**Background**

A parts warehouse moves car parts and parcels on free-standing racks. It wants a low, driverless carrier that drives under a rack, lifts it, takes it to a picking station and sets it down. Code labels lie on the floor about 1 m apart, and each rack has one on its underside. The zone is closed to people in normal work.

**Goals**

- Carry 1,000 kg, with the load's middle within 50 mm of the deck's middle and up to 0.9 m above the floor.
- Pass under racks whose underside is 275 mm above the floor, between legs 800 mm apart, and raise their feet by at least 15 mm within 8 s.
- Drive laden at 0.9 m/s or more and stop within 0.6 m of the stop signal.
- Turn on the spot within a 1,400 mm circle.
- Run 8 hours on a charge at an average of 180 W.

**Constraints**

- 200 vehicles a year.
- Mass below 260 kg.
- Dry concrete hall, IP20. Hollows and crests reach 8 mm; keep 25 mm of ground clearance.
- The charging dock has two tongues 70 mm long, 40 mm apart, 72 mm above the floor, at 51.2 V nominal. The vehicle backs onto them at up to 0.15 m/s and must stop on touch before anything rigid strikes.
- Obstacles must be seen over the half circle ahead. An emergency stop is needed at each end.
- Gaps round moving load surfaces stay under 5 mm. The load must stay up without power, and a dead vehicle must be pushable.
- The maker is a sheet-metal and machine shop. Press dies and large moulds are not available.

The designer's answer:

**What has to fit under 275 mm**

The lowered deck is at 235 mm and rises 60 mm to 295 mm, so a rack's feet leave the floor by 20 mm. The deck is not the highest point. The two mushroom stops stand on the sloping end covers and reach about 260 mm, which leaves 15 mm under a rack. The body is 720 mm wide, with 40 mm on each side between the legs.

Everything else shares the height between the floor and the deck. The base plate's underside is at 35 mm, and the lowest screw heads are at about 30 mm.

**Keeping weight on the drive wheels**

Two driven wheels at mid-length let the vehicle turn on the spot, with castors at the corners. If all six wheels were fixed to the frame, an 8 mm hollow would leave a drive wheel hanging. Sprung drive wheels fail differently. To put 650 N of drive on the floor at a friction of 0.6, a wheel needs about 1.1 kN on it. Two such springs would carry 2.2 of the empty vehicle's 2.3 kN and leave almost nothing on its castors.

I therefore put each drive wheel and its rear castor on a balance beam. The pivot is 220 mm behind the axle and 215 mm ahead of the castor. The body stands on the two pivots and the two front castors, and the drive wheels carry a third of the weight, laden or empty. The beams swing 1.8° each way, which follows about 10 mm of hollow or crest.

In hard acceleration the front castors are nearly unloaded, and the pivots take the whole body, 11.8 kN / 2 = 5.9 kN each. A rear castor then carries about 3.3 kN, or 3.3 + 9.8 × 50 / 590 × 220 / 455 = 3.7 kN with the load to one side. That is close to its 3.9 kN, and a crest adds to it, so the rear castors must be stronger too. The beam is 15 mm S355. Where it is 44 mm deep, 110 mm ahead of the trailing castor wheel's contact, the bending stress is 3,700 × 110 / (15 × 44² / 6) = 84 MPa. It is bored as a flat plate, and the castor pad is welded on afterwards, far from the bores.

**Drive, grip and stopping**

A 2.4 N m servo with a 30:1 planetary reducer gives 2.4 × 30 × 0.9 = 65 N m, or 650 N at a 200 mm wheel. At 3,000 rpm the speed is 1.05 m/s. At a friction of 0.6 a laden wheel grips with about 1,100 N, so it doesn't spin at rated torque. The reducer's own bearings are rated at 6 kN radial and carry the wheel directly.

The worst stop has the load 50 mm forward and 0.9 m up. The drive wheels then keep about 3.2 kN between them: 0.6 × 3,200 / 1,230 = 1.6 m/s², which takes 0.35 m. A reaction time of 0.1 s adds 0.1 m. The front castors reach about 3.3 kN each, against a rating of 400 kg (3.9 kN).

The wheel core is sand-cast iron, turned, with a TPU tread moulded on. That needs only a pattern and a small mould for 400 wheels a year.

**Three screws and one chain**

A single central jack would leave the tilt of an off-centre load to the guides, and it would stand where the code readers must be. Four jacks share a load unevenly if one is slightly high. Three always share it by position alone. Three separate motors would need electronic matching, so one servo turns all three nuts through a 16:1 gearbox and an 08B roller chain.

The screws are Tr 20 × 4. Their lead angle is 4°, and at a thread friction of 0.10 the friction angle is about 6°, so the load stays up without power. With less friction the servo's spring brake holds it: the load turns the nuts with 10.4 × 4 / 2π = 6.6 N m at most. A torque limiter slips at 30 N m, which is 30 × 19 / 15 = 38 N m at the nuts. With thread friction between 0.18 and 0.10, that lifts 16 to 24 kN. Load and deck weigh 10.4 kN. Each screw pushes its head by a shoulder, and its cross pin alone would bear 26 kN, so this joint holds even if one jack takes the whole force. The deck rises at 9.9 mm/s and takes 6.1 s.

Four 20 mm guide rods take side loads. With the deck up they stand 88 mm out of their blocks. At the drives' peak of 2.1 m/s² each sees 556 N, and 556 × 88 / 785 = 62 MPa.

The deck frame is 12 mm S355 with welded ribs 21 mm deep, which end 7 mm above the chain's plates with the deck down. I estimate 100 MPa in it under the rated load; a proof load must confirm that.

**A floor full of holes**

The base plate is 10 mm S355, cut away for wheels, reducers and castors. Two 6 mm side members on edge are 22 times as stiff as the plate (1.33 against 0.059 million mm⁴). Matching them by thickness alone would need a plate of about 29 mm and some 90 kg more, which breaks the mass limit.

In the worst stop the front castors bend the frame with 6.6 kN × 0.20 m = 1.32 kN m. The two members alone would see 55 MPa. If the load also sits to one side, one member can take up to 0.8 kN m, or 66 MPa. At the slot for the wheel's screws the same moment would give 84 MPa; the local bending above and below the slot has still to be worked out.

Plates are laser-cut and welded. The seats for jacks, guides and pivot brackets are milled after welding, and the brackets' dowel holes are reamed with them. The machine thus sets the wheels' toe, whatever the welding did.

**Skin, sight and fingers**

The shell is 2 mm DC01, cut flat and rolled, so it needs no dies. A level slot across the nose gives the laser scanner a free half circle. Four pilots centre the shell round the deck.

The raised deck would open a 60 mm gap. Aprons 70 mm deep hang from its edges and still reach 14 mm into the body at full lift, 3 mm from the skin.

At the rear, a foam safety edge gives 28 mm before anything rigid strikes. It reaches round both corners to the full 720 mm; one of 680 mm would leave the outer 20 mm at each corner without a stop on touch. From 0.15 m/s, 80 ms of reaction and the braking take about 19 mm. The charging contacts sit below it, 50 mm in from its face, within reach of the dock's 70 mm tongues.

**Power and wiring**

A 51.2 V, 30 Ah battery holds 1,536 Wh, or 8.5 hours at 180 W. Both code readers sit on the turning axis and are fixed to the chassis; one looks up through a window in the deck. No cable has to follow the lift. Cables cross the wheel motors on two sheet bridges and reach them through loops that allow for the beams' swing.

Either stop button drops the contactor and applies the brakes. A socket at the rear takes a 24 V pack that releases the wheel brakes of a dead vehicle.

**Order of building, and service**

The frame gets its front castors, servo drives, jacks and guides first. Each balance beam is built on the bench with motor, wheel and castor, then lowered onto its dowels. Lift drive, electronics, wear tracks and chain follow, then shell, covers and deck. The battery goes in last, through the hatch. The chain tensioner is reached the same way. With the shell off and the vehicle raised, a wheel's screws are reached through a slot in the side member; the wheel then slides off its pilot and drops out of its well.

**Check against the brief**

- Payload 1,000 kg: missed until stronger castors are chosen, as a front one can pass its rating. Lift force allows it, at least 16 kN for 10.4, and the stresses worked so far stay under half of yield; proof load to be tested.
- Passing height and width: met, 260 and 720 mm.
- Feet raised: 20 mm, of which the sag of deck, frame and wheels may take 5, to be measured. Time: met, 6.1 s.
- Speed: met, 1.05 m/s. Stop: about 0.45 m, to be tested on the real floor.
- Turning circle: met, about 1,280 mm over the safety edge.
- Running time: 8.5 hours with a new battery, but a loss of 7% of its capacity misses the 8 hours, so a larger one must be chosen.
- Mass: estimated at 230 kg, to be weighed.
- Hollows and crests: the beams follow about 10 mm, but the body stands on four points. What 8 mm under one wheel leaves on the drive wheels has to be worked out from the frame's twist. Ground clearance: met, 30 mm on a level floor.
- Dock contacts: open until the buyer confirms that the tongues can spring back by 40 mm. Stop on touch: 19 of 28 mm, to be tested, also at both rear corners.
- View ahead and two stops: met. Deck gaps: 3 mm nominal, so shell and deck together must be less than 2 mm out, to be measured.
- Load held without power: met, 6.6 N m against the limiter's 38. Pushing when dead: the brakes can be released; the force that a laden vehicle needs is to be tested.
- IP20: to be tested with the probe, also from below.

Some weak spots are left, and all stay open. There are no springs, so sills need ramps; the buyer has yet to say whether there are any. One front castor can pass its rating in a hard stop if the load also sits to one side. It then carries up to 3.3 + 9.8 × 50 / 430 = 4.4 kN on a level floor, so both front castors must be rated at 500 kg (4.9 kN) at least, which may cost a higher seat; an 8 mm crest under one of them adds to its load, and how much must be measured before they are chosen. The front has no bumper and relies on one scanning plane, so the vehicle must stay in its closed zone. A switch on the zone's gate must halt all vehicles before anyone walks in to push out a dead one; how its signal reaches them safely has to be worked out.

Open points, not yet in the model that follows:

- Front and rear castors, and a larger battery: they hold up the vehicle's release.
- Gate switch: holds up the first run in the hall.

design.py (build123d, millimetres) builds the pieces and their assembly, and ends with product, the parts list, where each made piece names the folder of its shop programs. Its other words: bodies: what moves as one, the first standing still; joins: how the copies of a body hold; joints: a tree, each at 0 in the pose drawn; holds_by: the pair that keeps a setting, or hand, or load; stops: copies that meet at the end of a range; couples: gears, screws, belts and cables; rolls: how it runs on the floor; cables: drawn only; order: each copy with the way it comes from, and how far; show: about six seconds of the product at work; along: threaded on before the wire is fixed; in_place: wound, tied or threaded where it sits; carries: the load of its use; yearly: how many are made in a year; spec: the ratings, loads, sizes and flows of such a product; drives: what moves each axis; tools: tool points with their payload; unit: two parts of one bought reducer or screw. Part 1 of 4:

FILE: design.py
"""Low-profile, code-guided warehouse AGV: two bogies of a drive wheel and a castor, two front castors, and a deck on three screw jacks for 1,000 kg."""

import math
from functools import cache

from build123d import *


LOW = (Align.CENTER, Align.CENTER, Align.MIN)
HIGH = (Align.CENTER, Align.CENTER, Align.MAX)
UP, DOWN, RIGHT, LEFT, BACK, FRONT = (0, 0, 1), (0, 0, -1), (1, 0, 0), (-1, 0, 0), (0, 1, 0), (0, -1, 0)
SIDES = ENDS = (-1, 1)  # left and right; front (the scanner's end, -y) and rear


def sin(degrees):
    return math.sin(math.radians(degrees))


def cos(degrees):
    return math.cos(math.radians(degrees))


def ring(pcd, count, start=0):
    """Points on a bolt circle."""
    return [(pcd / 2 * cos(start + 360 * k / count), pcd / 2 * sin(start + 360 * k / count)) for k in range(count)]


def corners(x, y):
    return [(i * x, j * y) for j in (-1, 1) for i in (-1, 1)]


def around(centres, pattern):
    return [(x + u, y + v) for x, y in centres for u, v in pattern]


# Fasteners
CLEAR = {3: 3.4, 4: 4.5, 5: 5.5, 6: 6.6, 8: 9, 10: 11, 12: 13.5}  # ISO 273 medium
PITCH = {3: 0.5, 4: 0.7, 5: 0.8, 6: 1, 8: 1.25, 10: 1.5, 12: 1.75}
SINK = {4: 9, 5: 11.2}  # countersinks for ISO 10642
CAP_HEAD = {3: (5.5, 2.5), 4: (7, 3), 5: (8.5, 4), 6: (10, 5), 8: (13, 6), 10: (16, 8), 12: (18, 10)}  # head, key
SUNK_KEY = {4: 2.5, 5: 3}
BUTTON_HEAD = {4: (7.6, 2.2, 2.5), 5: (9.5, 2.75, 3), 6: (10.5, 3.3, 4), 8: (14, 4.4, 5)}  # ISO 7380: head, its height, key
PENNY, THICK_WASHER = (15, 5.3, 1), (15, 5.3, 2)  # ISO 7093 and DIN 7349, M5
BOGIE_DOWEL, SHELL_PILOT, DOWEL_PRESS = (8, 20), (6, 16), 0.03  # ISO 8734; their seats are reamed this much under size
BUTTON_HOLE = 22.3  # IEC 60947-5-1 panel hole

# Body in plan and side view
HALF_WIDTH = 360
NOSE = 535  # middle to either end
CORNER_R = 50
BOW_ANGLE = 13  # half the angle that a bowed end spans
CORNER_X = HALF_WIDTH - CORNER_R
BOW_R = CORNER_R + CORNER_X / sin(BOW_ANGLE)
BOW_Y = NOSE - BOW_R  # centre of the rear bow
CORNER_Y = BOW_Y + (BOW_R - CORNER_R) * cos(BOW_ANGLE)
SKIRT_Z = 40
DECK_Z = 235
DECK_END = {-1: 330, 1: 347}  # middle to the deck's front and rear edge
SLOPE = {-1: 8, 1: 9}
SKIN = 2
SEAM = 0.5  # under the covers
SKIN_TOP = DECK_Z - 1  # the deck sinks between the side skins, and a load stays clear of them
WELD_GAP = 0.2

# Scanner slot, notch and windows
SLOT_Z = (154, 197)
SLOT_END_ANGLE = 30  # round the corner from the side
SLOT_WALL_Y = CORNER_Y + (CORNER_R - SKIN) * sin(SLOT_END_ANGLE)
SLOT_LAND = 8  # floor and roof behind the wall
NOTCH_W, NOTCH_Z = 40, 120
SCANNER_ROOM = 56
LAMP_WINDOW_Z, LAMP_WINDOW_X = (90, 124), 301
CHARGE_WINDOW_W, CHARGE_WINDOW_Z = 84, (53, 91)
SKIRT_SCREW_X, SKIRT_SCREW_Z = 150, 53
SKIRT_SCREW_ANGLE = math.degrees(math.asin(SKIRT_SCREW_X / BOW_R))
STRIP_T, STRIP_H, STRIP_FROM = 3, 8, 4  # grey strip under the front left; it starts at this angle of the bow

# On the rear skirt; places are angles of the bow
# The safety edge gives 28 before anything rigid strikes, and the laden robot stops in 19 from 0.15 m/s; the charger's tongue passes under it
EDGE_Z, EDGE_H, EDGE_DEPTH, EDGE_W, EDGE_CORNER, EDGE_R = 115, 40, 45, 2 * HALF_WIDTH, 10, 8
EDGE_FROM = CORNER_Y + 20  # its ends lie on the round corners, short of the flat sides
EDGE_SCREWS, EDGE_TAP, EDGE_OUTLET, OUTLET_D = (-12, -4, 4, 12), 8, -6.5, 10
TAIL_ROW_Z, SERVICE_ANGLE, ANTENNA_ANGLE, KEY_ANGLE = 160, -5, 0, 5
ANTENNA_D, ANTENNA_H, ANTENNA_STUD = 46, 10, 12
SERVICE_FLANGE, SERVICE_FLANGE_T, SERVICE_THREAD, SERVICE_L = 20, 4, 16, 15  # M12 socket of IEC 61076-2-101
TAIL_HOLES = [*[(angle, EDGE_Z, CLEAR[4]) for angle in EDGE_SCREWS], (EDGE_OUTLET, EDGE_Z, OUTLET_D + 1),
              (SERVICE_ANGLE, TAIL_ROW_Z, SERVICE_THREAD + 0.3), (ANTENNA_ANGLE, TAIL_ROW_Z, CLEAR[12]), (KEY_ANGLE, TAIL_ROW_Z, BUTTON_HOLE)]  # angle, height, diameter

# Covers and what they carry; places count down the slope from the deck's edge
COVER_GAP, COVER_FLANGE, COVER_FLANGE_X = 3, 36, 357  # the flange hangs plumb and bears a foot on the cover
COVER_SCREW_X, COVER_SCREW_PITCH = 348, 66
COVER_SCREW_MID = {-1: 64, 1: 59}
LEDGE_L, LEDGE_W, LEDGE_T = 90, 20, 4
BUTTON_PITCH = 60
BUTTON_ROW = {-1: 66, 1: 70}
BUTTON_D, COLLAR_D, COLLAR_H, BUTTON_DEPTH = 22, 29, 10, 50
STOP_HEAD, STOP_RISE = 40, 33
LEGEND_W, LEGEND_L, LEGEND_T = 32, 38, 1
DISPLAY_AT, DISPLAY, DISPLAY_T, DISPLAY_DEPTH = (201, -68), (138, 104), 6, 28
DISPLAY_CUT, SCREEN = (116, 82), (104, 76)
DISPLAY_HOLES = corners(64, 45)

# Welded frame
BASE_T, FLOOR, BASE_INSET = 10, 45, 4  # FLOOR: top of the base plate
PLATE = 6
MEMBER_X, MEMBER_L, MEMBER_H, MEMBER_CORNER = 350, 860, 110, 30  # inner face of the side members
WHEEL_ACCESS = (90, 66)  # to the wheel's screws; the wheel then slides off its pilot and drops out of its well
BULKHEAD_Y, BULKHEAD_H = 364, 130  # inner face
GROMMET_X, GROMMET_Z, GROMMET_HOLE = {-1: 275, 1: 232}, 140, 30
WHEEL_WELL, REDUCER_WELL = (281, 346, 106), (210, 346, 66)  # from x, to x, half length
READER_WELL = (80, 70)
SEAT_DEPTH, SEAT_PLAY = 1, 0.1  # jacks, guides and pivot brackets stand in seats that are milled after welding
SEAT_Z = FLOOR - SEAT_DEPTH

# Four pilots in the frame lugs centre the shell round the deck; its screws only clamp it
LUG_FLOAT, PILOT_AT, PILOT_HOLE = 9, (16, 0), 6.3  # the pilot's place is from the lug's screw
SHELL_LUG_AT, SHELL_LUG_T, SHELL_LUG_W, SHELL_LUG_Z = (325, 384), 4, 20, FLOOR + MEMBER_H  # place of its screw
FRAME_LUG = (38, 26)
SKIRT_LUG, SKIRT_LUG_SCREW, SKIRT_LUG_TAP = (20, 30, 15), 20, 10  # width, length and height; from the skirt to the upright screw

# Castors
CASTOR_X, CASTOR_Y = {-1: 215, 1: 260}, 435
CASTORS = [(s * CASTOR_X[e], e * CASTOR_Y) for e in ENDS for s in SIDES]
CASTOR_H, CASTOR_PLATE, CASTOR_PLATE_T, CASTOR_HOLES = 92, 90, 6, corners(35, 35)
CASTOR_D, CASTOR_TRAIL, CASTOR_WELL = 65, 20, 126
SEAT_W, SEAT_R, SEAT_NOSE = 132, 8, 55  # inside width, bend radius, length past the swivel
SEAT_TAIL = CASTOR_Y - BULKHEAD_Y - PLATE
PAD_T = 8

# Drive wheels
WHEEL_D, WHEEL_W, TRACK = 200, 50, 620
AXLE_Z = WHEEL_D / 2
TREAD_T, TREAD_CROWN = 8, 1
RIM_D, RIM_BORE, WEB_FROM, WEB_T, WHEEL_PILOT = WHEEL_D - 2 * TREAD_T, 164, 5, 12, 32
WHEEL_HOLES, WHEEL_PULLERS = ring(50, 8, 22.5), ring(76, 2)
DRIVE_RATIO, MOTOR_NM, MOTOR_RPM = 30, 2.4, 3000
MOTOR_SQUARE, MOTOR_L, MOTOR_FLANGE_T, MOTOR_PILOT, MOTOR_SHAFT, MOTOR_SHAFT_L = 80, 150, 10, 70, 19, 28  # 80 mm servo flange
MOTOR_HOLES = ring(90, 4, 45)
MOTOR_PLUGS, MOTOR_PLUG_H = (-100, -132), 16  # power and brake, encoder
REDUCER_D, REDUCER_FLANGE, REDUCER_FLANGE_T, REDUCER_NOSE, REDUCER_L, ADAPTER_L = 90, 124, 8, 22, 80, 30
REDUCER_HOLES = ring(110, 8, 22.5)
OUTPUT_D, OUTPUT_PILOT_L = 63, 4

# Bogies: each rocker is a balance beam between a drive wheel and a rear castor, so that the drive wheels carry a third of any load
# The body stands on the front castors and the pivots: 1,000 kg with its middle 60 behind the axle and 1 m up leaves the front castors down at the drives' peak
ROCKER_X, ROCKER_T, ROCKER_RING = 265, 15, 67
OUTPUT_Z = TRACK / 2 - WHEEL_W / 2 + WEB_FROM - ROCKER_X  # the reducer's output face
PIVOT_Y, PIVOT_Z, ROCKER_SWING = 220, AXLE_Z, 1.8  # the swing follows 10 mm of hollow or crest under the wheel
BELLY_Z, BELLY_Y = 62, (260, 345)  # the beam's underside at the pivot, and where it rises to the tail
HUMP_Z, HUMP_HALF = 175, (25, 100)  # it is deepest over the pivot, where it is bent most; half lengths of the hump's top and foot
TAIL_Z, TAIL_Y, TAIL_TIP = (CASTOR_H + PAD_T, 144), 470, (90, 20)
BEAK_Z, BEAK_Y = (70, 95), -110  # lands on the buffer as the wheel sinks
TAIL_PLAY = 6  # in the rear bulkhead's notch, on whose floor the tail lands as the wheel rises
TAIL_STOP_Z = round(TAIL_Z[0] - (BULKHEAD_Y + PLATE - PIVOT_Y) * math.tan(math.radians(ROCKER_SWING)), 1)
ROCKER_FIXTURE = [(-85, -17), (120, 5), (320, 18)]  # screwed down by these holes while it is bored
BUFFER_X, BUFFER_Y, BUFFER_D, BUFFER_H = 268, -88, 25, 15
BOSS_D, BOSS_L, BOSS_SPIGOT, BOSS_FLANGE, BOSS_FLANGE_T, BOSS_HOLES = 34, 60, 32, 64, 8, ring(50, 4, 45)
PIN_D, BUSH_D, BUSH_WALL, RUNNING = 20, 23, 1.5, 0.04
BOSS_EDGE, BOSS_MOUTH = 0.8, 1.7  # chamfers; the bore's clears the radius under the flange of an ISO 3547 bush
CLEVIS_GAP = BOSS_L + 2 * BUSH_WALL + 0.4
CLEVIS_X = ROCKER_X + BOSS_L / 2
EAR_T, EAR_W, EAR_TOP, CLEVIS_W, CLEVIS_FOOT, CLEVIS_R = 16, 44, 20, 80, 11, 10
CLEVIS_L = CLEVIS_GAP + 2 * EAR_T
CLEVIS_HOLES, CLEVIS_DOWELS, DOWEL_PLAY, CLEVIS_MARGIN = corners(38, 31), [(0, -30), (0, 30)], 0.03, 1  # the dowels set the wheel's toe; the margin of its seat
PIN_GROOVE_D, PIN_GROOVE_W, PIN_END = 19, 1.3, 3  # DIN 471
PIN_GROOVE_AT = CLEVIS_L / 2 + 0.1
PIN_L = 2 * (PIN_GROOVE_AT + PIN_GROOVE_W + PIN_END)

# Deck, hatch and window
DECK_T, DECK_FRAME_T, RIB_H = 4, 12, 21
DECK_FRAME_Z = DECK_Z - DECK_T - DECK_FRAME_T
DECK, DECK_MID = (2 * (HALF_WIDTH - SKIN - COVER_GAP), DECK_END[1] + DECK_END[-1]), (DECK_END[1] - DECK_END[-1]) / 2
DECK_FRAME = (DECK[0] - 2 * SKIN, DECK[1] - 2 * SKIN)
OPENING_W, OPENINGS_Y, CAMERA_ROOM = 364, ((-240, -52), (52, 210)), (90, 60)  # the band between the openings carries the hatch's middle
RIB_X, RIBS_Y = 204, (-270, -44, 44, 218)  # inner face of the long ribs, middles of the cross ribs
ROD_FLOAT, ROD_SINK = CLEAR[8], (18, 5)  # each guide rod and jack head finds its place by 0.5 mm before its screws are tightened
SEAT_MARGIN = 2  # round their milled seats under the deck frame
APRON_TOP, APRON_H = DECK_Z - DECK_T - 1, 70  # the raised deck's aprons still reach 14 into the body, 3 from its edges
HATCH, HATCH_R, HATCH_GAP, HATCH_HOLES = (400, 520), 4, 1, corners(191, 250)
FINGER_NOTCH, VENT_AT, VENT_D = (32, 19, 9), (-85, -169), 5  # width, depth and radius of a notch
WELL_W, WELL_Y, WELL_DEPTH = 40, (226, 262), 18  # room for the fingertips under each notch, with a guard between them and the chain
GUARD_PLAY, GUARD_RISE = 0.5, DECK_FRAME_T - 2  # three of the guard's four walls rise in the well to just under the hatch
BEZEL, BEZEL_T, BEZEL_R, SIGHT = (90, 60), 1.5, 4, (62, 32)
PANE, PANE_T, REBATE_PLAY = (72, 42), 3, 0.3

# Screw jacks under the three round openings of the deck
JACKS, JACK_TURNS = [(-270, -234), (270, -234), (0, 298)], (90, 90, 0)
OPENING_D, HEAD_SCREW_AT, HEAD_SINK, SOCKET_D, SOCKET_DEPTH = 40, 37, 2, 18, 7
HEAD_HOLES = [(x + s * HEAD_SCREW_AT * cos(a), y + s * HEAD_SCREW_AT * sin(a)) for (x, y), a in zip(JACKS, JACK_TURNS) for s in SIDES]
STROKE, OVERTRAVEL, SCREW_D, SCREW_LEAD = 60, 3, 20, 4  # the buffers lie this far past each end of the stroke; Tr 20 x 4
HEAD_T, HEAD_R, HEAD_EAR, HEAD_SPIGOT, HEAD_TURN = 12, 22, 10, 38, 30  # its ears are turned clear of the deck plate's screws
HEAD_SCREWS = [(x + u, y + v) for (x, y), a in zip(JACKS, JACK_TURNS) for u, v in ring(2 * HEAD_SCREW_AT, 2, a + HEAD_TURN)]
HEAD_Z = DECK_FRAME_Z + SEAT_DEPTH - HEAD_T
HEAD_H = DECK_Z - HEAD_SINK - HEAD_Z
SCREW_L, JOURNAL_D, JOURNAL_L, CROSS_PIN_D = 124, 14, 16, 6  # one pin bears 26 kN, more than the torque limiter passes
NUT_D, NUT_L, NUT_FLANGE, NUT_FLANGE_T, NUT_HOLES = 32, 32, 55, 12, ring(45, 6)
HOUSING_D, HOUSING_H, HOUSING_FOOT, HOUSING_FOOT_T, HOUSING_HOLES = 74, 128, 110, 12, ring(94, 4, HEAD_TURN + 45)  # a driver passes between the head's ears
THRUST_BORE, THRUST_OD, THRUST_H, THRUST_BALL, THRUST_BALLS = 40, 60, 13, 25.4 * 9 / 32, 19  # 51108
THRUST_ROOM, THRUST_SINK = 61, 12  # the rim shrouds the upper bearing
JACK_BUSH_D, JACK_BUSH_L, GALLERY_H = 44, 20, 8  # the room between the two bushes is a gallery for grease
JACK_BORE_L = 2 * JACK_BUSH_L + GALLERY_H
# One nipple feeds the gallery, and through a cross hole in the spindle the screw just under its nut; the other feeds the balls of the upper bearing
NIPPLE_Z, GREASE_HOLE = (HOUSING_H - THRUST_SINK - JACK_BORE_L / 2, HOUSING_H - THRUST_SINK / 2), 4
THRUST_Z = SEAT_Z + HOUSING_H - THRUST_SINK  # seat of the upper bearing
SPINDLE_HUB, SPINDLE_HUB_H, SPINDLE_BORE, SPINDLE_TAP = 58, 15, 24, 8
SPINDLE_GROOVE_D, SPINDLE_GROOVE_W, SPINDLE_END = 37.5, 1.85, 4  # DIN 471
SPINDLE_GROOVE_AT, GREASE_HOLE_AT = 2 * THRUST_H + JACK_BORE_L + 0.1, THRUST_H + JACK_BORE_L / 2  # below the hub
SPINDLE_Z = THRUST_Z + THRUST_H

# Deck guides
GUIDES = [(s * 310, y) for y in (-150, 300) for s in SIDES]
ROD_D, ROD_PLAY, ROD_TAP, STOP_D, STOP_T, COLLAR_SINK = 20, 0.06, 22, 30, 20, (15, 14)
STUB_D, STUB_L, CUSHION_T = 24, 11, 3  # the sensors see only the collar's flange, over this stub; a buffer washer lies on each end
COLLAR_Z = CUSHION_T + OVERTRAVEL  # over the seat, with the deck down
ROD_L = DECK_FRAME_Z + SEAT_DEPTH - SEAT_Z - COLLAR_Z - STOP_T
KEY_HOLE = 12  # in the base plate: a key in the collar's screw holds the rod while its upper screw is tightened
BLOCK_D, BLOCK_H, BLOCK_FOOT, BLOCK_FOOT_T, BLOCK_HOLES, GUIDE_BUSH_L = 44, 148, 68, 8, ring(56, 4, 45), 20
BLOCK_ROOM, BLOCK_SHOULDER = 32, 2 * COLLAR_Z + STOP_T + STROKE  # the bore in which the collar travels
SWITCH_Z = (COLLAR_Z + STUB_L, COLLAR_Z + STOP_T + STROKE)  # an edge of the flange reaches each sensor's axis at the very end of the stroke
SWITCH_L, SWITCH_GAP, SWITCH_SPOT = 30, 1, (16, 1.5)  # the spot face is for a lock nut

# Lift drive: ISO 606 chain 08B-1
CHAIN_PITCH, ROLLER_D, CHAIN_INNER, LINK_T, LINK_H, TOOTH_W = 12.7, 8.51, 7.75, 1.6, 11.8, 7.2
CHAIN_Z, CHAIN_LINKS = 184, 176
JACK_TEETH, PINION_TEETH, LIFT_RATIO = 19, 15, 16
PINION_AT, IDLER_AT, IDLER_SLOT = (165, 205), (84, 189), 24  # the slot runs along the chain's long straight, which so stays in its track; it takes up more than two pitches
T_NUT, T_NUT_RIB, T_SLOT = (20, 22, 10), (11.7, 2), 12  # the tensioner is set and clamped from above, through the hatch
PINION_OD, PINION_L, PINION_BORE, KEY_W, KEY_L = 66.2, 28, 20, 6, 20  # DIN 6885
LIMITER_D, LIMITER_FLANGE_T, LIMITER_NM = 45, 3.5, 30  # the drive sprocket slips on its hub at this torque, when the jacks push with 24 kN at most
GEARBOX, GEARBOX_H, GEARBOX_Z, GEARBOX_DROP, GEARBOX_PILOT, GEARBOX_HOLES = 90, 95, 150, 58, 50, corners(27, 27)
SADDLE_T, SADDLE_W, SADDLE_FOOT, SADDLE_X, SADDLE_HOLES = 5, 104, 93, (-109, 47), [(x, y) for y in (-80, 80) for x in (-90, 28)]
IDLER_BORE, IDLER_RACE, IDLER_W, SPACER_D = 10, 20, 9, 25
SPACER_NECK, SPACER_NECK_H, SPACER_BORE = 16, 4, 10.5
SPACER_H = CHAIN_Z - IDLER_W / 2 - GEARBOX_Z - SADDLE_T
TRACK_AT = {0: 270, 1: 240, 4: 341}  # a wear track under each long straight of the chain: its middle, from the straight's start
WEAR_TRACK, TRACK_GROOVE, TRACK_RELIEF, TRACK_SINK = (300, 25, 15), (14, 3.3), (6, 5.5), (11.5, 9)  # width and depth for the plates, the pins' ends and a screw's head
TRACK_SLEEVE, SLEEVE_HOLE = (8, 6.2, WEAR_TRACK[2] - TRACK_SINK[1]), 8.2  # takes the screw's clamp off the plastic
POST_H, POST_FLATS, POST_STUD, POST_HOLES = 120, 10, 10, [(-115, 0), (115, 0)]

# Sensors and lamps on stepped brackets
SCANNER_Y, SCANNER, SCANNER_BODY_H, SCANNER_H, SCANNER_OPTIC, SCANNER_HOLES = -504.5, 50, 35, 72, 43, corners(20, 20)
LAMPS, LAMP_D, LAMP_Z, LAMP_BASE_H, LAMP_H = [(-320, -466), (320, -466)], 50, 78, 22, 58
LAMP_HOLES, LENS_THREAD, LENS_NECK = [(-12, 0), (12, 0)], 44, 8  # the lens screws into its base
READER, READER_H, READER_Z, READER_HOLES, READER_PLUG = 60, 41, 147, corners(24, 24), (6, 27)
# top, thickness, width, length ahead of the unit's middle, leg behind it, foot
SCANNER_STEP, LAMP_STEP, READER_STEP = (NOTCH_Z, 3, 52, 25, 42, 38), (LAMP_Z, 3, 40, 20, 34, 35), (READER_Z, 4, 60, 32, 62, 42)
STEP_HOLE_EDGE = 10

# Electrics
EAR = 4  # mounting ears of the bought units
BATTERY_AT, BATTERY, BATTERY_HOLES = (0, -140), (284, 165, 165), corners(149, 36)
# The battery's sockets lie on its lid and face right, so that plugs and leads stay inside the deck frame's opening: mouth, width, and the plug's length
LOAD_SOCKET, CHARGE_SOCKET, KEY_SOCKET, CAN_SOCKET = PACK_SOCKETS = (-60, -45, 36, 48), (87, -10, 30, 30), (87, -38, 16, 30), (87, -62, 16, 30)
PACK_SOCKET, PLUG_NOSE, PLUG_WALL = (20, 16), 12, 2  # depth and height
BEAD_R, BEAD_H, BEAD_AT, PLUG_ARM = 1.2, 0.4, 10, 1.2  # a bead on a springy arm clicks into each side of the socket
CASE, CASE_HOLES, CASE_X, CASE_Z = (116, 90, 34), [(-65, 0), (65, 0)], {-1: (-150, 0, 150), 1: (-125, 125)}, 105
SOCKET, SOCKET_ROW, SOCKET_PITCH, SUPPLY_X, LINK_X, LINK_OUT = (16, 14, 8), 33, 22, 36, 61, 20
SAFETY_PITCH, SAFETY_SOCKET_W = 16, 13
RELEASE_AT, RELEASE, RELEASE_HOLES = (-205, 145), (46, 30, 36), [(-30, 0), (30, 0)]  # the brake release relay
DRIVE_PITCH, BUS_STUDS = 28, ((14, -27), (-14, -39))  # a drive's sockets; its plus and minus studs
UNIT_Y = -254
CONTACTOR_AT, CONTACTOR_D, CONTACTOR_H, CONTACTOR_HOLES = (-70, UNIT_Y), 50, 58, [(-34, 0), (34, 0)]
FUSE_AT, PRECHARGE_AT, FUSE, FUSE_HOLES = (163, UNIT_Y), (26, UNIT_Y), (70, 24, 28), [(-43, 0), (43, 0)]
STUD_D, STUD_H, CONTACTOR_STUDS, FUSE_STUDS = 8, 10, 26, 50
COMPUTER_AT, COMPUTER, COMPUTER_HOLES, COMPUTER_PORT_Z = (-154, 245), (130, 100, 45), corners(56, 57), 20
TRAY_T, TRAY_W, TRAY_L, TRAY_H, TRAY_FOOT, TRAY_HOLES = 2, 140, 106, 65, 87, corners(81, 40)
BOARD, BOARD_T, BOARD_R, BOARD_HOLES, BOARD_HOLE, STANDOFF_H, HEADER_H = (130, 90), 1.6, 3, corners(60, 40), 3.2, 10, 10
HEADERS = {"supply": (56, -12), "safety": (56, 16), "computer": (28, -37), "buttons": (-22, -38), "lamps": (-42, -38), "deck down": (-58, -18), "deck up": (-58, 2)}
BRIDGE_X, BRIDGE_STEP, TIES, TIE_W, TIE_T = 185, (154, 4, 54, 90, 72, 36), (-75, 62), 4.8, 1.2  # carries the cables over a wheel motor
HOLDER_Y, HOLDER, HOLDER_HOLES = 514, (112, 28, 50), [(-46, 0), (46, 0)]
CONTACT_X, CONTACT_Z, CONTACT, CONTACT_T, CONTACT_SINK, CONTACT_PLAY = 20, 72, 30, 5, 3, 0.4
CONTACT_NUT_ROOM = (11, 6)  # a nut clamps each contact to its screw, metal on metal


def step_holes(step):
    """The two screws in the foot of a stepped bracket."""
    _, _, width, _, leg, foot = step
    return [(s * (width / 2 - STEP_HOLE_EDGE), leg + foot - STEP_HOLE_EDGE) for s in SIDES]


# Tapped holes of the frame, by the part they hold
CLEVIS_AT = [(s * CLEVIS_X, PIVOT_Y) for s in SIDES]
CLEVIS_FEET, BOGIE_DOWELS = around(CLEVIS_AT, CLEVIS_HOLES), around(CLEVIS_AT, CLEVIS_DOWELS)
SADDLE_FEET = around([PINION_AT], SADDLE_HOLES)
JACK_FEET = around(JACKS, HOUSING_HOLES)
BATTERY_FEET = around([BATTERY_AT], BATTERY_HOLES)
HOLDER_FEET = around([(0, HOLDER_Y)], HOLDER_HOLES)
BUFFERS = [(s * BUFFER_X, BUFFER_Y) for s in SIDES]
BLOCK_FEET = around(GUIDES, BLOCK_HOLES)
BRACKET_FEET = around([(0, SCANNER_Y)], step_holes(SCANNER_STEP)) + around(LAMPS, step_holes(LAMP_STEP))
BRIDGES = [(s * BRIDGE_X, 0) for s in SIDES]
BRIDGE_FEET = around(BRIDGES, step_holes(BRIDGE_STEP))
UNIT_FEET = (step_holes(READER_STEP) + around([CONTACTOR_AT], CONTACTOR_HOLES) + around([FUSE_AT, PRECHARGE_AT], FUSE_HOLES) + around([COMPUTER_AT], COMPUTER_HOLES)
             + around([RELEASE_AT], RELEASE_HOLES))
TRAY_FEET = around([COMPUTER_AT], TRAY_HOLES)
BULKHEAD_TAPS = {e: around([(x, CASE_Z - FLOOR) for x in CASE_X[e]], CASE_HOLES) for e in ENDS}
SKIRT_LUG_FEET = [(s * r * sin(SKIRT_SCREW_ANGLE), e * (BOW_Y + r * cos(SKIRT_SCREW_ANGLE))) for r in [BOW_R - SKIN - SKIRT_LUG_SCREW] for e in ENDS for s in SIDES]


# Shared outlines and sections

def plan(inset=0):
    """The body seen from above: flat sides, round corners, bowed ends."""
    r = CORNER_R - inset
    side, turned = (CORNER_X + r, CORNER_Y), (CORNER_X + r * sin(BOW_ANGLE), CORNER_Y + r * cos(BOW_ANGLE))
    with BuildSketch() as outline:
        with BuildLine():
            for e in ENDS:
                for s in SIDES:
                    RadiusArc(*[(s * x, e * y) for x, y in (side, turned)], -s * e * r)
                ThreePointArc((-turned[0], e * turned[1]), (0, e * (NOSE - inset)), (turned[0], e * turned[1]))
                Line((e * side[0], -CORNER_Y), (e * side[0], CORNER_Y))
        make_face()
    return outline.sketch


def bent(line, thick, radius):
    """Section of a sheet that is bent along this middle line, with this inside radius."""
    with BuildSketch() as section:
        with BuildLine():
            FilletPolyline(*line, radius=radius + thick / 2)
        trace(line_width=thick)
    return section.sketch


def lathe(profile):
    """Half section through (radius, z), to revolve about z."""
    with BuildSketch(Plane.XZ) as section:
        Polygon(*profile, align=None)
    return section.sketch


def wall_top(y):
    """Height of the shell's upper edge under an end cover."""
    end = 1 if y > 0 else -1
    return DECK_Z - (abs(y) - DECK_END[end]) * math.tan(math.radians(SLOPE[end])) - SKIN / cos(SLOPE[end]) - SEAM


def on_bow(end, angle, z, inset=0):
    """A place on the front or rear bow, with its z pointing outward and its y up."""
    out = Vector(sin(angle), end * cos(angle), 0)
    return Plane(Vector(0, end * BOW_Y, z) + out * (BOW_R - inset), x_dir=Vector(UP).cross(out), z_dir=out).location


def pitch_radius(teeth):
    return CHAIN_PITCH / 2 / sin(180 / teeth)


def tip_radius(teeth):
    return round(pitch_radius(teeth) + 0.2 * CHAIN_PITCH, 1)


def roller_seat(teeth):
    """ISO 606: the radius of a roller's seat, and half the angle that it spans."""
    return 0.51 * ROLLER_D, 70 - 45 / teeth


def toothed(teeth):
    """Sprocket outline, with a roller's seat on +x."""
    (seat, half), pitch_r, tip = roller_seat(teeth), pitch_radius(teeth), tip_radius(teeth)
    start = Vector(pitch_r - seat * cos(half), seat * sin(half))
    flank = Vector(sin(half), cos(half))
    end = start + flank * (math.sqrt(start.dot(flank) ** 2 + tip**2 - start.dot(start)) - start.dot(flank))
    gap = [Vector(end.X, -end.Y), Vector(start.X, -start.Y), Vector(pitch_r - seat, 0), start, end, Vector(end.X, -end.Y).rotate(Axis.Z, 360 / teeth)]
    with BuildSketch() as outline:
        with BuildLine():
            for k in range(teeth):
                a, b, root, c, d, following = [p.rotate(Axis.Z, 360 * k / teeth) for p in gap]
                Line(a, b)
                ThreePointArc(b, root, c)
                Polyline(c, d, following)
        make_face()
    return outline.sketch


# Frame

def clevis_foot(margin=0):
    with BuildSketch() as foot:
        RectangleRounded(CLEVIS_L + 2 * margin, CLEVIS_W + 2 * margin, CLEVIS_R + margin)
    return foot.sketch


def make_base_plate():
    with BuildPart() as plate:
        with BuildSketch() as flat:
            add(plan(BASE_INSET))
            with BuildSketch(mode=Mode.SUBTRACT) as wells:
                for start, end, half in (WHEEL_WELL, REDUCER_WELL):
                    with Locations(*[(s * (start + end) / 2, 0) for s in SIDES]):
                        Rectangle(end - start, 2 * half)
                Rectangle(*READER_WELL)
                fillet(wells.vertices(), 6)
            with Locations(*CASTORS):
                Circle(CASTOR_WELL / 2, mode=Mode.SUBTRACT)
            with Locations(*GUIDES):
                Circle(KEY_HOLE / 2, mode=Mode.SUBTRACT)
            with Locations(*SKIRT_LUG_FEET):
                Circle(LUG_FLOAT / 2, mode=Mode.SUBTRACT)
        extrude(amount=BASE_T)
        for points, foot in ((JACKS, HOUSING_FOOT), (GUIDES, BLOCK_FOOT)):
            with Locations(*[(x, y, BASE_T) for x, y in points]):
                Hole((foot + SEAT_PLAY) / 2, SEAT_DEPTH)
        with BuildSketch(Plane.XY.offset(BASE_T)):
            with Locations(*CLEVIS_AT):
                add(clevis_foot(CLEVIS_MARGIN))
        extrude(amount=-SEAT_DEPTH, mode=Mode.SUBTRACT)
        with Locations(*BOGIE_DOWELS):
            Hole((BOGIE_DOWEL[0] - DOWEL_PRESS) / 2)
        for thread, points in BASE_TAPS.items():
            with Locations(*points):
                Hole(thread / 2)
    return plate.part


def make_side_member():
    with BuildPart() as member:
        with BuildSketch() as flat:
            Rectangle(MEMBER_L, MEMBER_H, align=(Align.CENTER, Align.MIN))
            chamfer(flat.vertices().group_by(Axis.Y)[-1], MEMBER_CORNER)
            with Locations((0, AXLE_Z - FLOOR)):
                SlotOverall(*WHEEL_ACCESS, mode=Mode.SUBTRACT)
        extrude(amount=PLATE)
    return member.part


def bulkhead(end):
    with BuildPart() as plate:
        with BuildSketch():
            Rectangle(2 * MEMBER_X, BULKHEAD_H, align=(Align.CENTER, Align.MIN))
            with Locations(*[(s * GROMMET_X[end], GROMMET_Z - FLOOR) for s in SIDES]):
                Circle(GROMMET_HOLE / 2, mode=Mode.SUBTRACT)
        extrude(amount=PLATE)
        with Locations(*BULKHEAD_TAPS[end]):
            Hole(5 / 2)
    return plate.part


def make_bulkhead():
    with BuildPart() as front:
        add(bulkhead(-1))
    return front.part


def make_rear_bulkhead():
    """Notched for the rockers' tails."""
    with BuildPart() as rear:
        add(bulkhead(1))
        with BuildSketch():
            with Locations(*[(s * (ROCKER_X + ROCKER_T / 2), TAIL_STOP_Z - FLOOR) for s in SIDES]):
                RectangleRounded(ROCKER_T + 2 * TAIL_PLAY, BULKHEAD_H, 3, align=(Align.CENTER, Align.MIN))
        extrude(amount=PLATE, mode=Mode.SUBTRACT)
    return rear.part


def make_frame_lug():
    """A gusset between side member and bulkhead, on which a shell lug rests; the origin is on its screw."""
    with BuildPart() as lug:
        with BuildSketch():
            with Locations((MEMBER_X - SHELL_LUG_AT[0], BULKHEAD_Y + PLATE - SHELL_LUG_AT[1])):
                Rectangle(*FRAME_LUG, align=(Align.MAX, Align.MIN))
        extrude(amount=PLATE)
        Hole(5 / 2)
        with Locations(PILOT_AT):
            Hole((SHELL_PILOT[0] - DOWEL_PRESS) / 2)
    return lug.part


SEAT_LINE = [(s * (SEAT_W + PLATE) / 2, z) for s, z in ((-1, 0), (-1, CASTOR_H + PLATE / 2 - FLOOR), (1, CASTOR_H + PLATE / 2 - FLOOR), (1, 0))]


def make_castor_seat():
    with BuildPart() as seat:
        with BuildSketch(Plane.XZ.offset(-SEAT_NOSE)):
            add(bent(SEAT_LINE, PLATE, SEAT_R))
        extrude(amount=SEAT_NOSE + SEAT_TAIL)
        with Locations(*CASTOR_HOLES):
            Hole(CLEAR[8] / 2)
    return seat.part


def make_skirt_lug():
    """Its end at y = 0 is screwed to the skirt, and its underside to the base plate."""
    with BuildPart() as lug:
        Box(*SKIRT_LUG, align=(Align.CENTER, Align.MIN, Align.MIN))
        with Locations(Location((0, 0, SKIRT_SCREW_Z - FLOOR), (90, 0, 0))):
            Hole(4 / 2, SKIRT_LUG_TAP + 1.5)
        with Locations((0, SKIRT_LUG_SCREW)):
            Hole(5 / 2)
    return lug.part


STRIP_R = BOW_R - BASE_INSET


def make_edge_strip():
    with BuildPart() as strip:
        with BuildSketch(Plane.XZ):
            with Locations((STRIP_R, 0)):
                Rectangle(STRIP_T, STRIP_H, align=(Align.MIN, Align.MIN))
        revolve(axis=Axis.Z, revolution_arc=BOW_ANGLE - STRIP_FROM)
    return strip.part


# Shell: five rolled panels, butt welded where bows and corners meet and dressed flush

LAMP_WINDOW_ANGLE = math.degrees(math.asin(LAMP_WINDOW_X / BOW_R))


@cache
def wall():
    """The whole wall round the body, with its openings."""
    front, rear, far, reach = -DECK_END[-1] - COVER_GAP, DECK_END[1] + COVER_GAP, NOSE + 1, 2 * CORNER_R
    with BuildPart() as band:
        with BuildSketch(Plane.XY.offset(SKIRT_Z)):
            add(plan())
            add(plan(SKIN), mode=Mode.SUBTRACT)
        extrude(amount=DECK_Z - SKIRT_Z)
        with BuildSketch(Plane.YZ):
            Polygon((-far, 0), (far, 0), (far, wall_top(far)), (rear, wall_top(rear)), (rear, SKIN_TOP), (front, SKIN_TOP), (front, wall_top(front)), (-far, wall_top(-far)), align=None)
        extrude(amount=far, both=True, mode=Mode.INTERSECT)
        with Locations(*[on_bow(e, s * SKIRT_SCREW_ANGLE, SKIRT_SCREW_Z) for e in ENDS for s in SIDES]):
            Hole(CLEAR[4] / 2, 2 * SKIN)
        for angle, z, d in TAIL_HOLES:
            with Locations(on_bow(1, angle, z)):
                Hole(d / 2, 2 * SKIN)
        with BuildSketch(Plane.XY.offset(SLOT_Z[0])):  # scanner slot
            x, y = CORNER_X + reach * cos(SLOT_END_ANGLE), -CORNER_Y - reach * sin(SLOT_END_ANGLE)
            Polygon((-x, -NOSE - reach), (x, -NOSE - reach), (x, y), (CORNER_X, -CORNER_Y), (-CORNER_X, -CORNER_Y), (-x, y), align=None)
        extrude(amount=SLOT_Z[1] - SLOT_Z[0], mode=Mode.SUBTRACT)
        with Locations((0, -NOSE, NOTCH_Z)):  # notch for the scanner's face
            Box(NOTCH_W, 4 * SKIN, SLOT_Z[0] - NOTCH_Z + 1, align=LOW, mode=Mode.SUBTRACT)
        with BuildSketch(Plane.XY.offset(LAMP_WINDOW_Z[0])):  # lamp windows
            inner, outer = [(r * sin(LAMP_WINDOW_ANGLE), -BOW_Y - r * cos(LAMP_WINDOW_ANGLE)) for r in (BOW_R - CORNER_R / 2, BOW_R + CORNER_R)]
            Polygon(inner, outer, (CORNER_X + reach, outer[1]), (CORNER_X + reach, -CORNER_Y), (CORNER_X, -CORNER_Y), align=None)
            mirror(about=Plane.YZ)
        extrude(amount=LAMP_WINDOW_Z[1] - LAMP_WINDOW_Z[0], mode=Mode.SUBTRACT)
        with Locations((0, NOSE, CHARGE_WINDOW_Z[0])):  # window of the charging contacts
            Box(CHARGE_WINDOW_W, 4 * SKIN, CHARGE_WINDOW_Z[1] - CHARGE_WINDOW_Z[0], align=LOW, mode=Mode.SUBTRACT)
    return band.part


def bow_sector(end):
    with BuildSketch() as sector:
        Polygon(*[(s * r * sin(BOW_ANGLE), end * (BOW_Y + r * cos(BOW_ANGLE))) for s in SIDES for r in (BOW_R - s * CORNER_R, BOW_R + s * CORNER_R)][::-end], align=None)
    return sector.sketch


def make_front_skirt():
    with BuildPart() as skirt:
        add(wall())
        extrude(bow_sector(-1), SLOT_Z[0] + 1, UP, mode=Mode.INTERSECT)
    return skirt.part


def make_brow():
    """The strip over the scanner slot."""
    with BuildPart() as brow:
        add(wall())
        extrude(bow_sector(-1), DECK_Z, UP, mode=Mode.INTERSECT)
        split(bisect_by=Plane.XY.offset(SLOT_Z[1] - 1), keep=Keep.TOP)
    return brow.part


def make_rear_skirt():
    with BuildPart() as skirt:
        add(wall())
        extrude(bow_sector(1), DECK_Z, UP, mode=Mode.INTERSECT)
    return skirt.part


def make_right_side_skin():
    with BuildPart() as skin:
        add(wall())
        for e in ENDS:
            extrude(bow_sector(e), DECK_Z, UP, mode=Mode.SUBTRACT)
        split(bisect_by=Plane.YZ, keep=Keep.TOP)
    return skin.part


def make_left_side_skin():
    with BuildPart() as skin:
        mirror(make_right_side_skin(), Plane.YZ)
    return skin.part


def slot_lining():
    with BuildSketch() as lining:
        add(plan(SKIN + WELD_GAP))
        with Locations((0, -SLOT_WALL_Y + SKIN + SLOT_LAND)):
            Rectangle(2 * HALF_WIDTH, NOSE, align=(Align.CENTER, Align.MAX), mode=Mode.INTERSECT)
    return lining.sketch


def make_slot_roof():
    with BuildPart() as roof:
        extrude(slot_lining(), SKIN, UP)
    return roof.part


def make_slot_floor():
    with BuildPart() as floor:
        extrude(slot_lining(), SKIN, UP)
        with Locations((0, SCANNER_Y - SCANNER_ROOM / 2)):
            Box(SCANNER_ROOM, 2 * SCANNER_ROOM, SKIN, align=LOW, mode=Mode.SUBTRACT)
    return floor.part


def make_slot_wall():
    with BuildPart() as back:
        Box(2 * (CORNER_X + (CORNER_R - SKIN) * cos(SLOT_END_ANGLE) - WELD_GAP), SLOT_Z[1] - SLOT_Z[0], SKIN, align=LOW)
    return back.part


LEDGE_HOLES = [(0, e * COVER_SCREW_PITCH / 2) for e in ENDS]


def make_cover_ledge():
    with BuildPart() as ledge:
        Box(LEDGE_W, LEDGE_L, LEDGE_T, align=LOW)
        with Locations(*LEDGE_HOLES):
            Hole(4 / 2)
    return ledge.part


def make_shell_lug():
    """Rests on a frame lug; the origin is on its screw."""
    wall_x = HALF_WIDTH - SKIN - SHELL_LUG_AT[0]
    with BuildPart() as lug:
        with BuildSketch() as flat:
            with Locations((wall_x, 0)):
                Rectangle(wall_x + SHELL_LUG_W / 2, SHELL_LUG_W, align=(Align.MAX, Align.CENTER))
            fillet(flat.vertices().group_by(Axis.X)[0], 4)
            Circle(LUG_FLOAT / 2, mode=Mode.SUBTRACT)
        extrude(amount=SHELL_LUG_T)
        with Locations(PILOT_AT):
            Hole(PILOT_HOLE / 2)
    return lug.part


# End covers: z = 0 is the outer face, y = 0 the deck's edge, and -y runs down the slope

COVER_KNEE = {e: (-(COVER_GAP + SKIN / 2 + SKIN / 2 * sin(SLOPE[e])) / cos(SLOPE[e]), -SKIN / 2) for e in ENDS}
COVER_LINE = {e: [(-NOSE / 2, z), (y, z), (y - COVER_FLANGE * sin(SLOPE[e]), z - COVER_FLANGE * cos(SLOPE[e]))] for e, (y, z) in COVER_KNEE.items()}
COVER_HOLES = {e: around([(s * COVER_SCREW_X, -COVER_SCREW_MID[e]) for s in SIDES], LEDGE_HOLES) for e in ENDS}
BUTTONS = {-1: [(k * BUTTON_PITCH, -BUTTON_ROW[-1]) for k in (-1, 0, 1)], 1: [(k * BUTTON_PITCH, -BUTTON_ROW[1]) for k in (1, 0)]}  # the stop comes last


def cover(end):
    root = COVER_GAP + 2 * SKIN  # where the bend starts
    with BuildPart() as lid:
        with BuildSketch(Plane.XY.offset(-SKIN)):
            with Locations((0, NOSE - (NOSE - DECK_END[end]) / cos(SLOPE[end]))):
                add(plan())
            with Locations((0, -root - SKIN / 2)):
                Rectangle(2 * NOSE, NOSE, align=(Align.CENTER, Align.MAX), mode=Mode.INTERSECT)
            with Locations(*COVER_HOLES[end]):
                Circle(CLEAR[4] / 2, mode=Mode.SUBTRACT)
            with Locations(*BUTTONS[end]):
                Circle(BUTTON_HOLE / 2, mode=Mode.SUBTRACT)
        extrude(amount=SKIN)
        with BuildSketch(Plane.YZ):  # stiffening flange along the deck
            add(bent([(-root - SKIN, -SKIN / 2), *COVER_LINE[end][1:]], SKIN, SKIN))
        extrude(amount=COVER_FLANGE_X, both=True)
    return lid.part


def make_front_cover():
    with BuildPart() as lid:
        add(cover(-1))
    return lid.part


def make_rear_cover():
    with BuildPart() as lid:
        add(cover(1))
        with BuildSketch():
            with Locations(DISPLAY_AT):
                RectangleRounded(*DISPLAY_CUT, 2)
                with Locations(*DISPLAY_HOLES):
                    Circle(CLEAR[3] / 2)
        extrude(amount=-SKIN, mode=Mode.SUBTRACT)
    return lid.part


# Deck

def make_deck_plate():
    with BuildPart() as deck:
        with BuildSketch():
            with Locations((0, DECK_MID)):
                RectangleRounded(*DECK, 1)
            RectangleRounded(HATCH[0] + 2 * HATCH_GAP, HATCH[1] + 2 * HATCH_GAP, HATCH_R + HATCH_GAP, mode=Mode.SUBTRACT)
            with Locations(*JACKS):
                Circle(OPENING_D / 2, mode=Mode.SUBTRACT)
        extrude(amount=DECK_T)
        with Locations(*[(x, y, DECK_T) for x, y in HEAD_HOLES]):
            CounterSinkHole(CLEAR[5] / 2, SINK[5] / 2, counter_sink_angle=90)
    return deck.part


def head_seats():
    """Of the three jack heads, under the deck frame."""
    seat = offset(head_outline(), SEAT_MARGIN, mode=Mode.PRIVATE)
    return [Location(at, turn + HEAD_TURN) * seat for at, turn in zip(JACKS, JACK_TURNS)]


def deck_frame_blank():
    with BuildSketch() as blank:
        with Locations((0, DECK_MID)):
            RectangleRounded(*DECK_FRAME, 1)
        for start, end in OPENINGS_Y:
            with Locations((0, (start + end) / 2)):
                RectangleRounded(OPENING_W, end - start, 20, mode=Mode.SUBTRACT)
        with Locations(*[(0, e * sum(WELL_Y) / 2) for e in ENDS]):
            RectangleRounded(WELL_W, WELL_Y[1] - WELL_Y[0], 6, mode=Mode.SUBTRACT)
        RectangleRounded(*CAMERA_ROOM, 6, mode=Mode.SUBTRACT)
        with Locations(*JACKS):
            Circle(OPENING_D / 2, mode=Mode.SUBTRACT)
    return blank.sketch


def make_deck_frame():
    seats = head_seats()
    with BuildPart() as frame:
        extrude(deck_frame_blank(), DECK_FRAME_T, UP)
        for seat in seats:
            extrude(seat, SEAT_DEPTH, UP, mode=Mode.SUBTRACT)
        with Locations(*GUIDES):
            Cylinder(ROD_D / 2 + SEAT_MARGIN, SEAT_DEPTH, align=LOW, mode=Mode.SUBTRACT)
        with Locations(*HEAD_HOLES):
            Hole(5 / 2)
        with Locations(*HATCH_HOLES):
            Hole(4 / 2)
        with Locations(*[(x, y, DECK_FRAME_T) for x, y in GUIDES + HEAD_SCREWS]):
            CounterBoreHole(ROD_FLOAT / 2, ROD_SINK[0] / 2, ROD_SINK[1])
    return frame.part


def make_long_rib():
    with BuildPart() as rib:
        Box(DECK_FRAME_T - 2 * RIBS_Y[0], RIB_H, DECK_FRAME_T, align=LOW)
    return rib.part


def make_cross_rib():
    with BuildPart() as rib:
        Box(2 * RIB_X, RIB_H, DECK_FRAME_T, align=LOW)
    return rib.part


def apron(length):
    """A strip that hangs from y = 0."""
    with BuildSketch() as strip:
        Rectangle(length, APRON_H, align=(Align.CENTER, Align.MAX))
    return strip.sketch


def make_side_apron():
    with BuildPart() as side:
        extrude(apron(DECK[1]), SKIN, UP)
    return side.part


def make_end_apron():
    with BuildPart() as end:
        extrude(apron(DECK_FRAME[0]), SKIN, UP)
    return end.part


GUARD_X, GUARD_Y = WELL_W / 2 - GUARD_PLAY - SKIN / 2, (WELL_Y[0] + GUARD_PLAY + SKIN / 2, WELL_Y[1] + SKIN / 2)  # middles of its side walls, and of its inner and outer end wall
GUARD_END_W, GUARD_SIDE_L = (side - 2 * (GUARD_PLAY + 2 * SKIN) for side in (WELL_W, WELL_Y[1] - WELL_Y[0]))


def make_finger_guard():
    """A pan that closes a finger well; its outer wall butts under the deck frame."""
    floor, (inner, outer) = -WELL_DEPTH - SKIN / 2, GUARD_Y
    with BuildPart() as guard:
        with BuildSketch(Plane.YZ):
            add(bent([(outer, 0), (outer, floor), (inner, floor), (inner, GUARD_RISE)], SKIN, SKIN))
        extrude(amount=GUARD_END_W / 2, both=True)
        with BuildSketch(Plane.XZ.offset(-sum(WELL_Y) / 2)):
            add(bent([(-GUARD_X, GUARD_RISE), (-GUARD_X, floor), (GUARD_X, floor), (GUARD_X, GUARD_RISE)], SKIN, SKIN))
        extrude(amount=GUARD_SIDE_L / 2, both=True)
    return guard.part


def make_hatch():
    with BuildPart() as hatch:
        with BuildSketch():
            RectangleRounded(*HATCH, HATCH_R)
            with Locations(*[(0, e * HATCH[1] / 2) for e in ENDS]):
                RectangleRounded(FINGER_NOTCH[0], 2 * FINGER_NOTCH[1], FINGER_NOTCH[2], mode=Mode.SUBTRACT)
            RectangleRounded(PANE[0] + 1, PANE[1] + 1, 2, mode=Mode.SUBTRACT)
            with Locations(VENT_AT):
                Circle(VENT_D / 2, mode=Mode.SUBTRACT)
        extrude(amount=DECK_T)
        with BuildSketch(Plane.XY.offset(DECK_T)):  # the bezel lies flush in this rebate
            RectangleRounded(BEZEL[0] + 2 * REBATE_PLAY, BEZEL[1] + 2 * REBATE_PLAY, BEZEL_R + REBATE_PLAY)
        extrude(amount=-BEZEL_T, mode=Mode.SUBTRACT)
        with Locations(*[(x, y, DECK_T) for x, y in HATCH_HOLES]):
            CounterSinkHole(CLEAR[4] / 2, SINK[4] / 2, counter_sink_angle=90)
    return hatch.part


def make_window_bezel():
    with BuildPart() as bezel:
        with BuildSketch():
            RectangleRounded(*BEZEL, BEZEL_R)
            RectangleRounded(*SIGHT, 2, mode=Mode.SUBTRACT)
        extrude(amount=BEZEL_T)
    return bezel.part


def make_window_pane():
    with BuildPart() as pane:
        with BuildSketch():
            RectangleRounded(*PANE, 2)
        extrude(amount=PANE_T)
    return pane.part


# Drive modules

def make_rocker():
    """Seen along the axle: x runs to the rear, y up."""
    hump = [(PIVOT_Y + HUMP_HALF[1], TAIL_Z[1]), (PIVOT_Y + HUMP_HALF[0], HUMP_Z)]
    beam = [(BEAK_Y, BEAK_Z[0]), (0, BEAK_Z[0]), (0, BELLY_Z), (BELLY_Y[0], BELLY_Z), (BELLY_Y[1], TAIL_Z[0]), (TAIL_Y, TAIL_Z[0]), (TAIL_Y, TAIL_Z[0] + TAIL_TIP[1]),
            (TAIL_Y - TAIL_TIP[0], TAIL_Z[1]), *hump, *[(2 * PIVOT_Y - y, z) for y, z in hump[::-1]], (0, TAIL_Z[1]), (BEAK_Y, BEAK_Z[1])]
    with BuildPart() as rocker:
        with BuildSketch() as flat:
            Polygon(*[(y, z - AXLE_Z) for y, z in beam], align=None)
            Circle(ROCKER_RING)
            fillet([v for v in flat.vertices() if abs(math.hypot(v.X, v.Y) - ROCKER_RING) < 0.01 and abs(v.Y) > 1], 8)
            fillet(flat.vertices().group_by(Axis.X)[0], 4)
        extrude(amount=ROCKER_T)
        with Locations(*ROCKER_FIXTURE):
            Hole(CLEAR[6] / 2)
        Hole(REDUCER_D / 2)  # H7 for the reducer's pilot
        with Locations(*REDUCER_HOLES):
            Hole(6 / 2)
        with Locations((PIVOT_Y, PIVOT_Z - AXLE_Z)):
            Hole(BOSS_SPIGOT / 2)  # H7
            with Locations(*BOSS_HOLES):
                Hole(6 / 2)
    return rocker.part

def make_rocker_boss():
    """One bore takes both pivot bushes; its spigot passes through the rocker, and its flange is screwed to it."""
    with BuildPart() as boss:
        Cylinder((BOSS_SPIGOT - RUNNING) / 2, ROCKER_T, align=LOW)
        with Locations((0, 0, ROCKER_T)):
            Cylinder(BOSS_FLANGE / 2, BOSS_FLANGE_T, align=LOW)
            Cylinder(BOSS_D / 2, BOSS_L - ROCKER_T, align=LOW)
        chamfer(boss.edges().group_by(Axis.Z)[0] + boss.edges().group_by(Axis.Z)[-1], BOSS_EDGE)
        Hole(BUSH_D / 2)
        chamfer(boss.edges(Select.LAST).filter_by(GeomType.CIRCLE), BOSS_MOUTH)
        with Locations(*BOSS_HOLES):
            Hole(CLEAR[6] / 2)
    return boss.part


def make_castor_pad():
    """Welded under a rocker's tail."""
    with BuildPart() as pad:
        with BuildSketch():
            RectangleRounded(CASTOR_PLATE + 4, CASTOR_PLATE + 4, 10)
            with Locations(*CASTOR_HOLES):
                Circle(CLEAR[8] / 2, mode=Mode.SUBTRACT)
        extrude(amount=PAD_T)
    return pad.part


def make_pivot_bracket():
    height = PIVOT_Z - SEAT_Z
    with BuildPart() as bracket:
        extrude(clevis_foot(), CLEVIS_FOOT, UP)
        with Locations(*[(s * (CLEVIS_GAP + EAR_T) / 2, 0) for s in SIDES]):
            Box(EAR_T, EAR_W, height + EAR_TOP, align=LOW)
        with Locations(*CLEVIS_HOLES):
            Hole(CLEAR[8] / 2)
        with Locations(*[Location(at) * Rot(180, 0, 0) for at in CLEVIS_DOWELS]):
            CounterSinkHole((BOGIE_DOWEL[0] + DOWEL_PLAY) / 2, BOGIE_DOWEL[0] / 2 + 0.5, counter_sink_angle=90)
        with Locations(Location((0, 0, height), (0, 90, 0))):
            Cylinder(PIN_D / 2, CLEVIS_L, mode=Mode.SUBTRACT)
        with Locations((-(CLEVIS_GAP + EAR_T) / 2, 0, height)):  # set screw
            Cylinder(6 / 2, EAR_TOP, align=LOW, mode=Mode.SUBTRACT)
    return bracket.part


def make_pivot_pin():
    with BuildPart() as pin:
        Cylinder((PIN_D - RUNNING) / 2, PIN_L)
        chamfer(pin.edges().filter_by(GeomType.CIRCLE), 0.8)
        with Locations(*[(0, 0, s * (PIN_GROOVE_AT + PIN_GROOVE_W / 2)) for s in SIDES]):
            Cylinder(PIN_D / 2, PIN_GROOVE_W, mode=Mode.SUBTRACT)
            Cylinder(PIN_GROOVE_D / 2, PIN_GROOVE_W)
    return pin.part


DISH_TAPER, DISH_R, WHEEL_HUB, WEB_RELIEF = 2, 3, 92, 2  # the dish and the web stay as cast
WEB = [(WHEEL_HUB / 2 + 2 * WEB_RELIEF, WEB_FROM + WEB_RELIEF), (RIM_BORE / 2 - DISH_TAPER, WEB_FROM + WEB_RELIEF), (RIM_BORE / 2, 0),
       (RIM_BORE / 2, WHEEL_W), (RIM_BORE / 2 - DISH_TAPER, WEB_FROM + WEB_T - WEB_RELIEF), (WHEEL_HUB / 2 + 2 * WEB_RELIEF, WEB_FROM + WEB_T - WEB_RELIEF)]


def make_wheel_core():
    with BuildPart() as core:
        revolve(lathe([(WHEEL_PILOT / 2 + 1, WEB_FROM), (WHEEL_HUB / 2, WEB_FROM), *WEB[:3], (RIM_D / 2, 0), (RIM_D / 2, WHEEL_W), *WEB[3:],
                       (WHEEL_HUB / 2, WEB_FROM + WEB_T), (WHEEL_PILOT / 2, WEB_FROM + WEB_T), (WHEEL_PILOT / 2, WEB_FROM + 1)]), Axis.Z)
        fillet(core.edges().filter_by(GeomType.CIRCLE).filter_by(lambda e: abs(e.radius - WEB[1][0]) < 0.01), DISH_R)
        with Locations(*WHEEL_HOLES):
            Hole(CLEAR[6] / 2)
        with Locations(*WHEEL_PULLERS):  # for two extraction screws
            Hole(6 / 2)
    return core.part


def make_tread():
    edge = WHEEL_D / 2 - TREAD_CROWN
    with BuildPart() as tread:
        with BuildSketch(Plane.XZ) as section:
            with BuildLine():
                Polyline((edge, 0), (RIM_D / 2, 0), (RIM_D / 2, WHEEL_W), (edge, WHEEL_W))
                ThreePointArc((edge, WHEEL_W), (WHEEL_D / 2, WHEEL_W / 2), (edge, 0))
            make_face()
            fillet(section.vertices().group_by(Axis.X)[-1], 3)
        revolve(axis=Axis.Z)
    return tread.part


def make_servo_motor():
    """Flange face on z = 0, the shaft along +z; brake and encoder are in the tail."""
    with BuildPart() as motor:
        with BuildSketch():
            RectangleRounded(MOTOR_SQUARE, MOTOR_SQUARE, 5)
        extrude(amount=-MOTOR_L)
        with BuildSketch(Plane.XY.offset(-MOTOR_FLANGE_T)):  # the corners are open behind the flange screws
            with Locations(*corners(MOTOR_SQUARE / 2, MOTOR_SQUARE / 2)):
                RectangleRounded(28, 28, 5)
        extrude(amount=-MOTOR_L, mode=Mode.SUBTRACT)
        Cylinder((MOTOR_PILOT - RUNNING) / 2, 3, align=LOW)
        with Locations(*[Location((0, MOTOR_SQUARE / 2, z), (-90, 0, 0)) for z in MOTOR_PLUGS]):
            Box(22, 22, 5, align=LOW)
            Cylinder(8, MOTOR_PLUG_H, align=LOW)
        with Locations(*MOTOR_HOLES):
            Hole(CLEAR[5] / 2)
        with Locations((0, 0, 3)):
            Cylinder(MOTOR_SHAFT / 2 + 0.05, MOTOR_L - 10, align=HIGH, mode=Mode.SUBTRACT)
    return motor.part


def make_servo_shaft():
    with BuildPart() as shaft:
        Cylinder(MOTOR_SHAFT / 2, MOTOR_SHAFT_L, align=LOW)
        Cylinder(MOTOR_SHAFT / 2, MOTOR_L - 14, align=HIGH)
        chamfer(shaft.edges().group_by(Axis.Z)[-1], 1)
    return shaft.part


INPUT_D, INPUT_FROM, INPUT_TO = 32, 6, 32  # a reducer's clamp hub, from the motor's flange
CLAMP_D, CLAMP_L, CLAMP_SLIT, CLAMP_GRIP = 46, 14, 1.5, 6
CLAMP_SCREW = Location((15, CLAMP_GRIP, INPUT_FROM + CLAMP_L / 2), (-90, 0, 0))


def adapter():
    """A reducer's mount for the servo: its face on z = 0."""
    with BuildPart() as mount:
        with BuildSketch():
            RectangleRounded(MOTOR_SQUARE, MOTOR_SQUARE, 5)
        extrude(amount=ADAPTER_L)
        Cylinder(MOTOR_PILOT / 2, 4, align=LOW, mode=Mode.SUBTRACT)
        Cylinder(CLAMP_D / 2 + 2, INPUT_FROM + CLAMP_L + 1, align=LOW, mode=Mode.SUBTRACT)
        Hole(INPUT_D / 2 + 0.05)
        with Locations(*MOTOR_HOLES):
            Cylinder(5 / 2, 14, align=LOW, mode=Mode.SUBTRACT)
        with Locations(CLAMP_SCREW):  # for the key
            Cylinder(10 / 2, MOTOR_SQUARE, align=LOW, mode=Mode.SUBTRACT)
    return mount.part


def make_reducer_input():
    """A slit collar that one screw draws shut on the servo's shaft."""
    with BuildPart() as hub:
        with Locations((0, 0, INPUT_FROM)):
            Cylinder(INPUT_D / 2, INPUT_TO - INPUT_FROM, align=LOW)
            Cylinder(CLAMP_D / 2, CLAMP_L, align=LOW)
            Box(CLAMP_D, CLAMP_SLIT, MOTOR_SHAFT_L - INPUT_FROM, align=(Align.MIN, Align.CENTER, Align.MIN), mode=Mode.SUBTRACT)
        Cylinder(MOTOR_SHAFT / 2, MOTOR_SHAFT_L + 1, align=LOW, mode=Mode.SUBTRACT)
        with Locations(CLAMP_SCREW):
            Cylinder(9.5 / 2, CLAMP_D, align=LOW, mode=Mode.SUBTRACT)
            Cylinder(CLEAR[5] / 2, CLAMP_GRIP, align=HIGH, mode=Mode.SUBTRACT)
            Cylinder(5 / 2, CLAMP_D, align=HIGH, mode=Mode.SUBTRACT)
    return hub.part
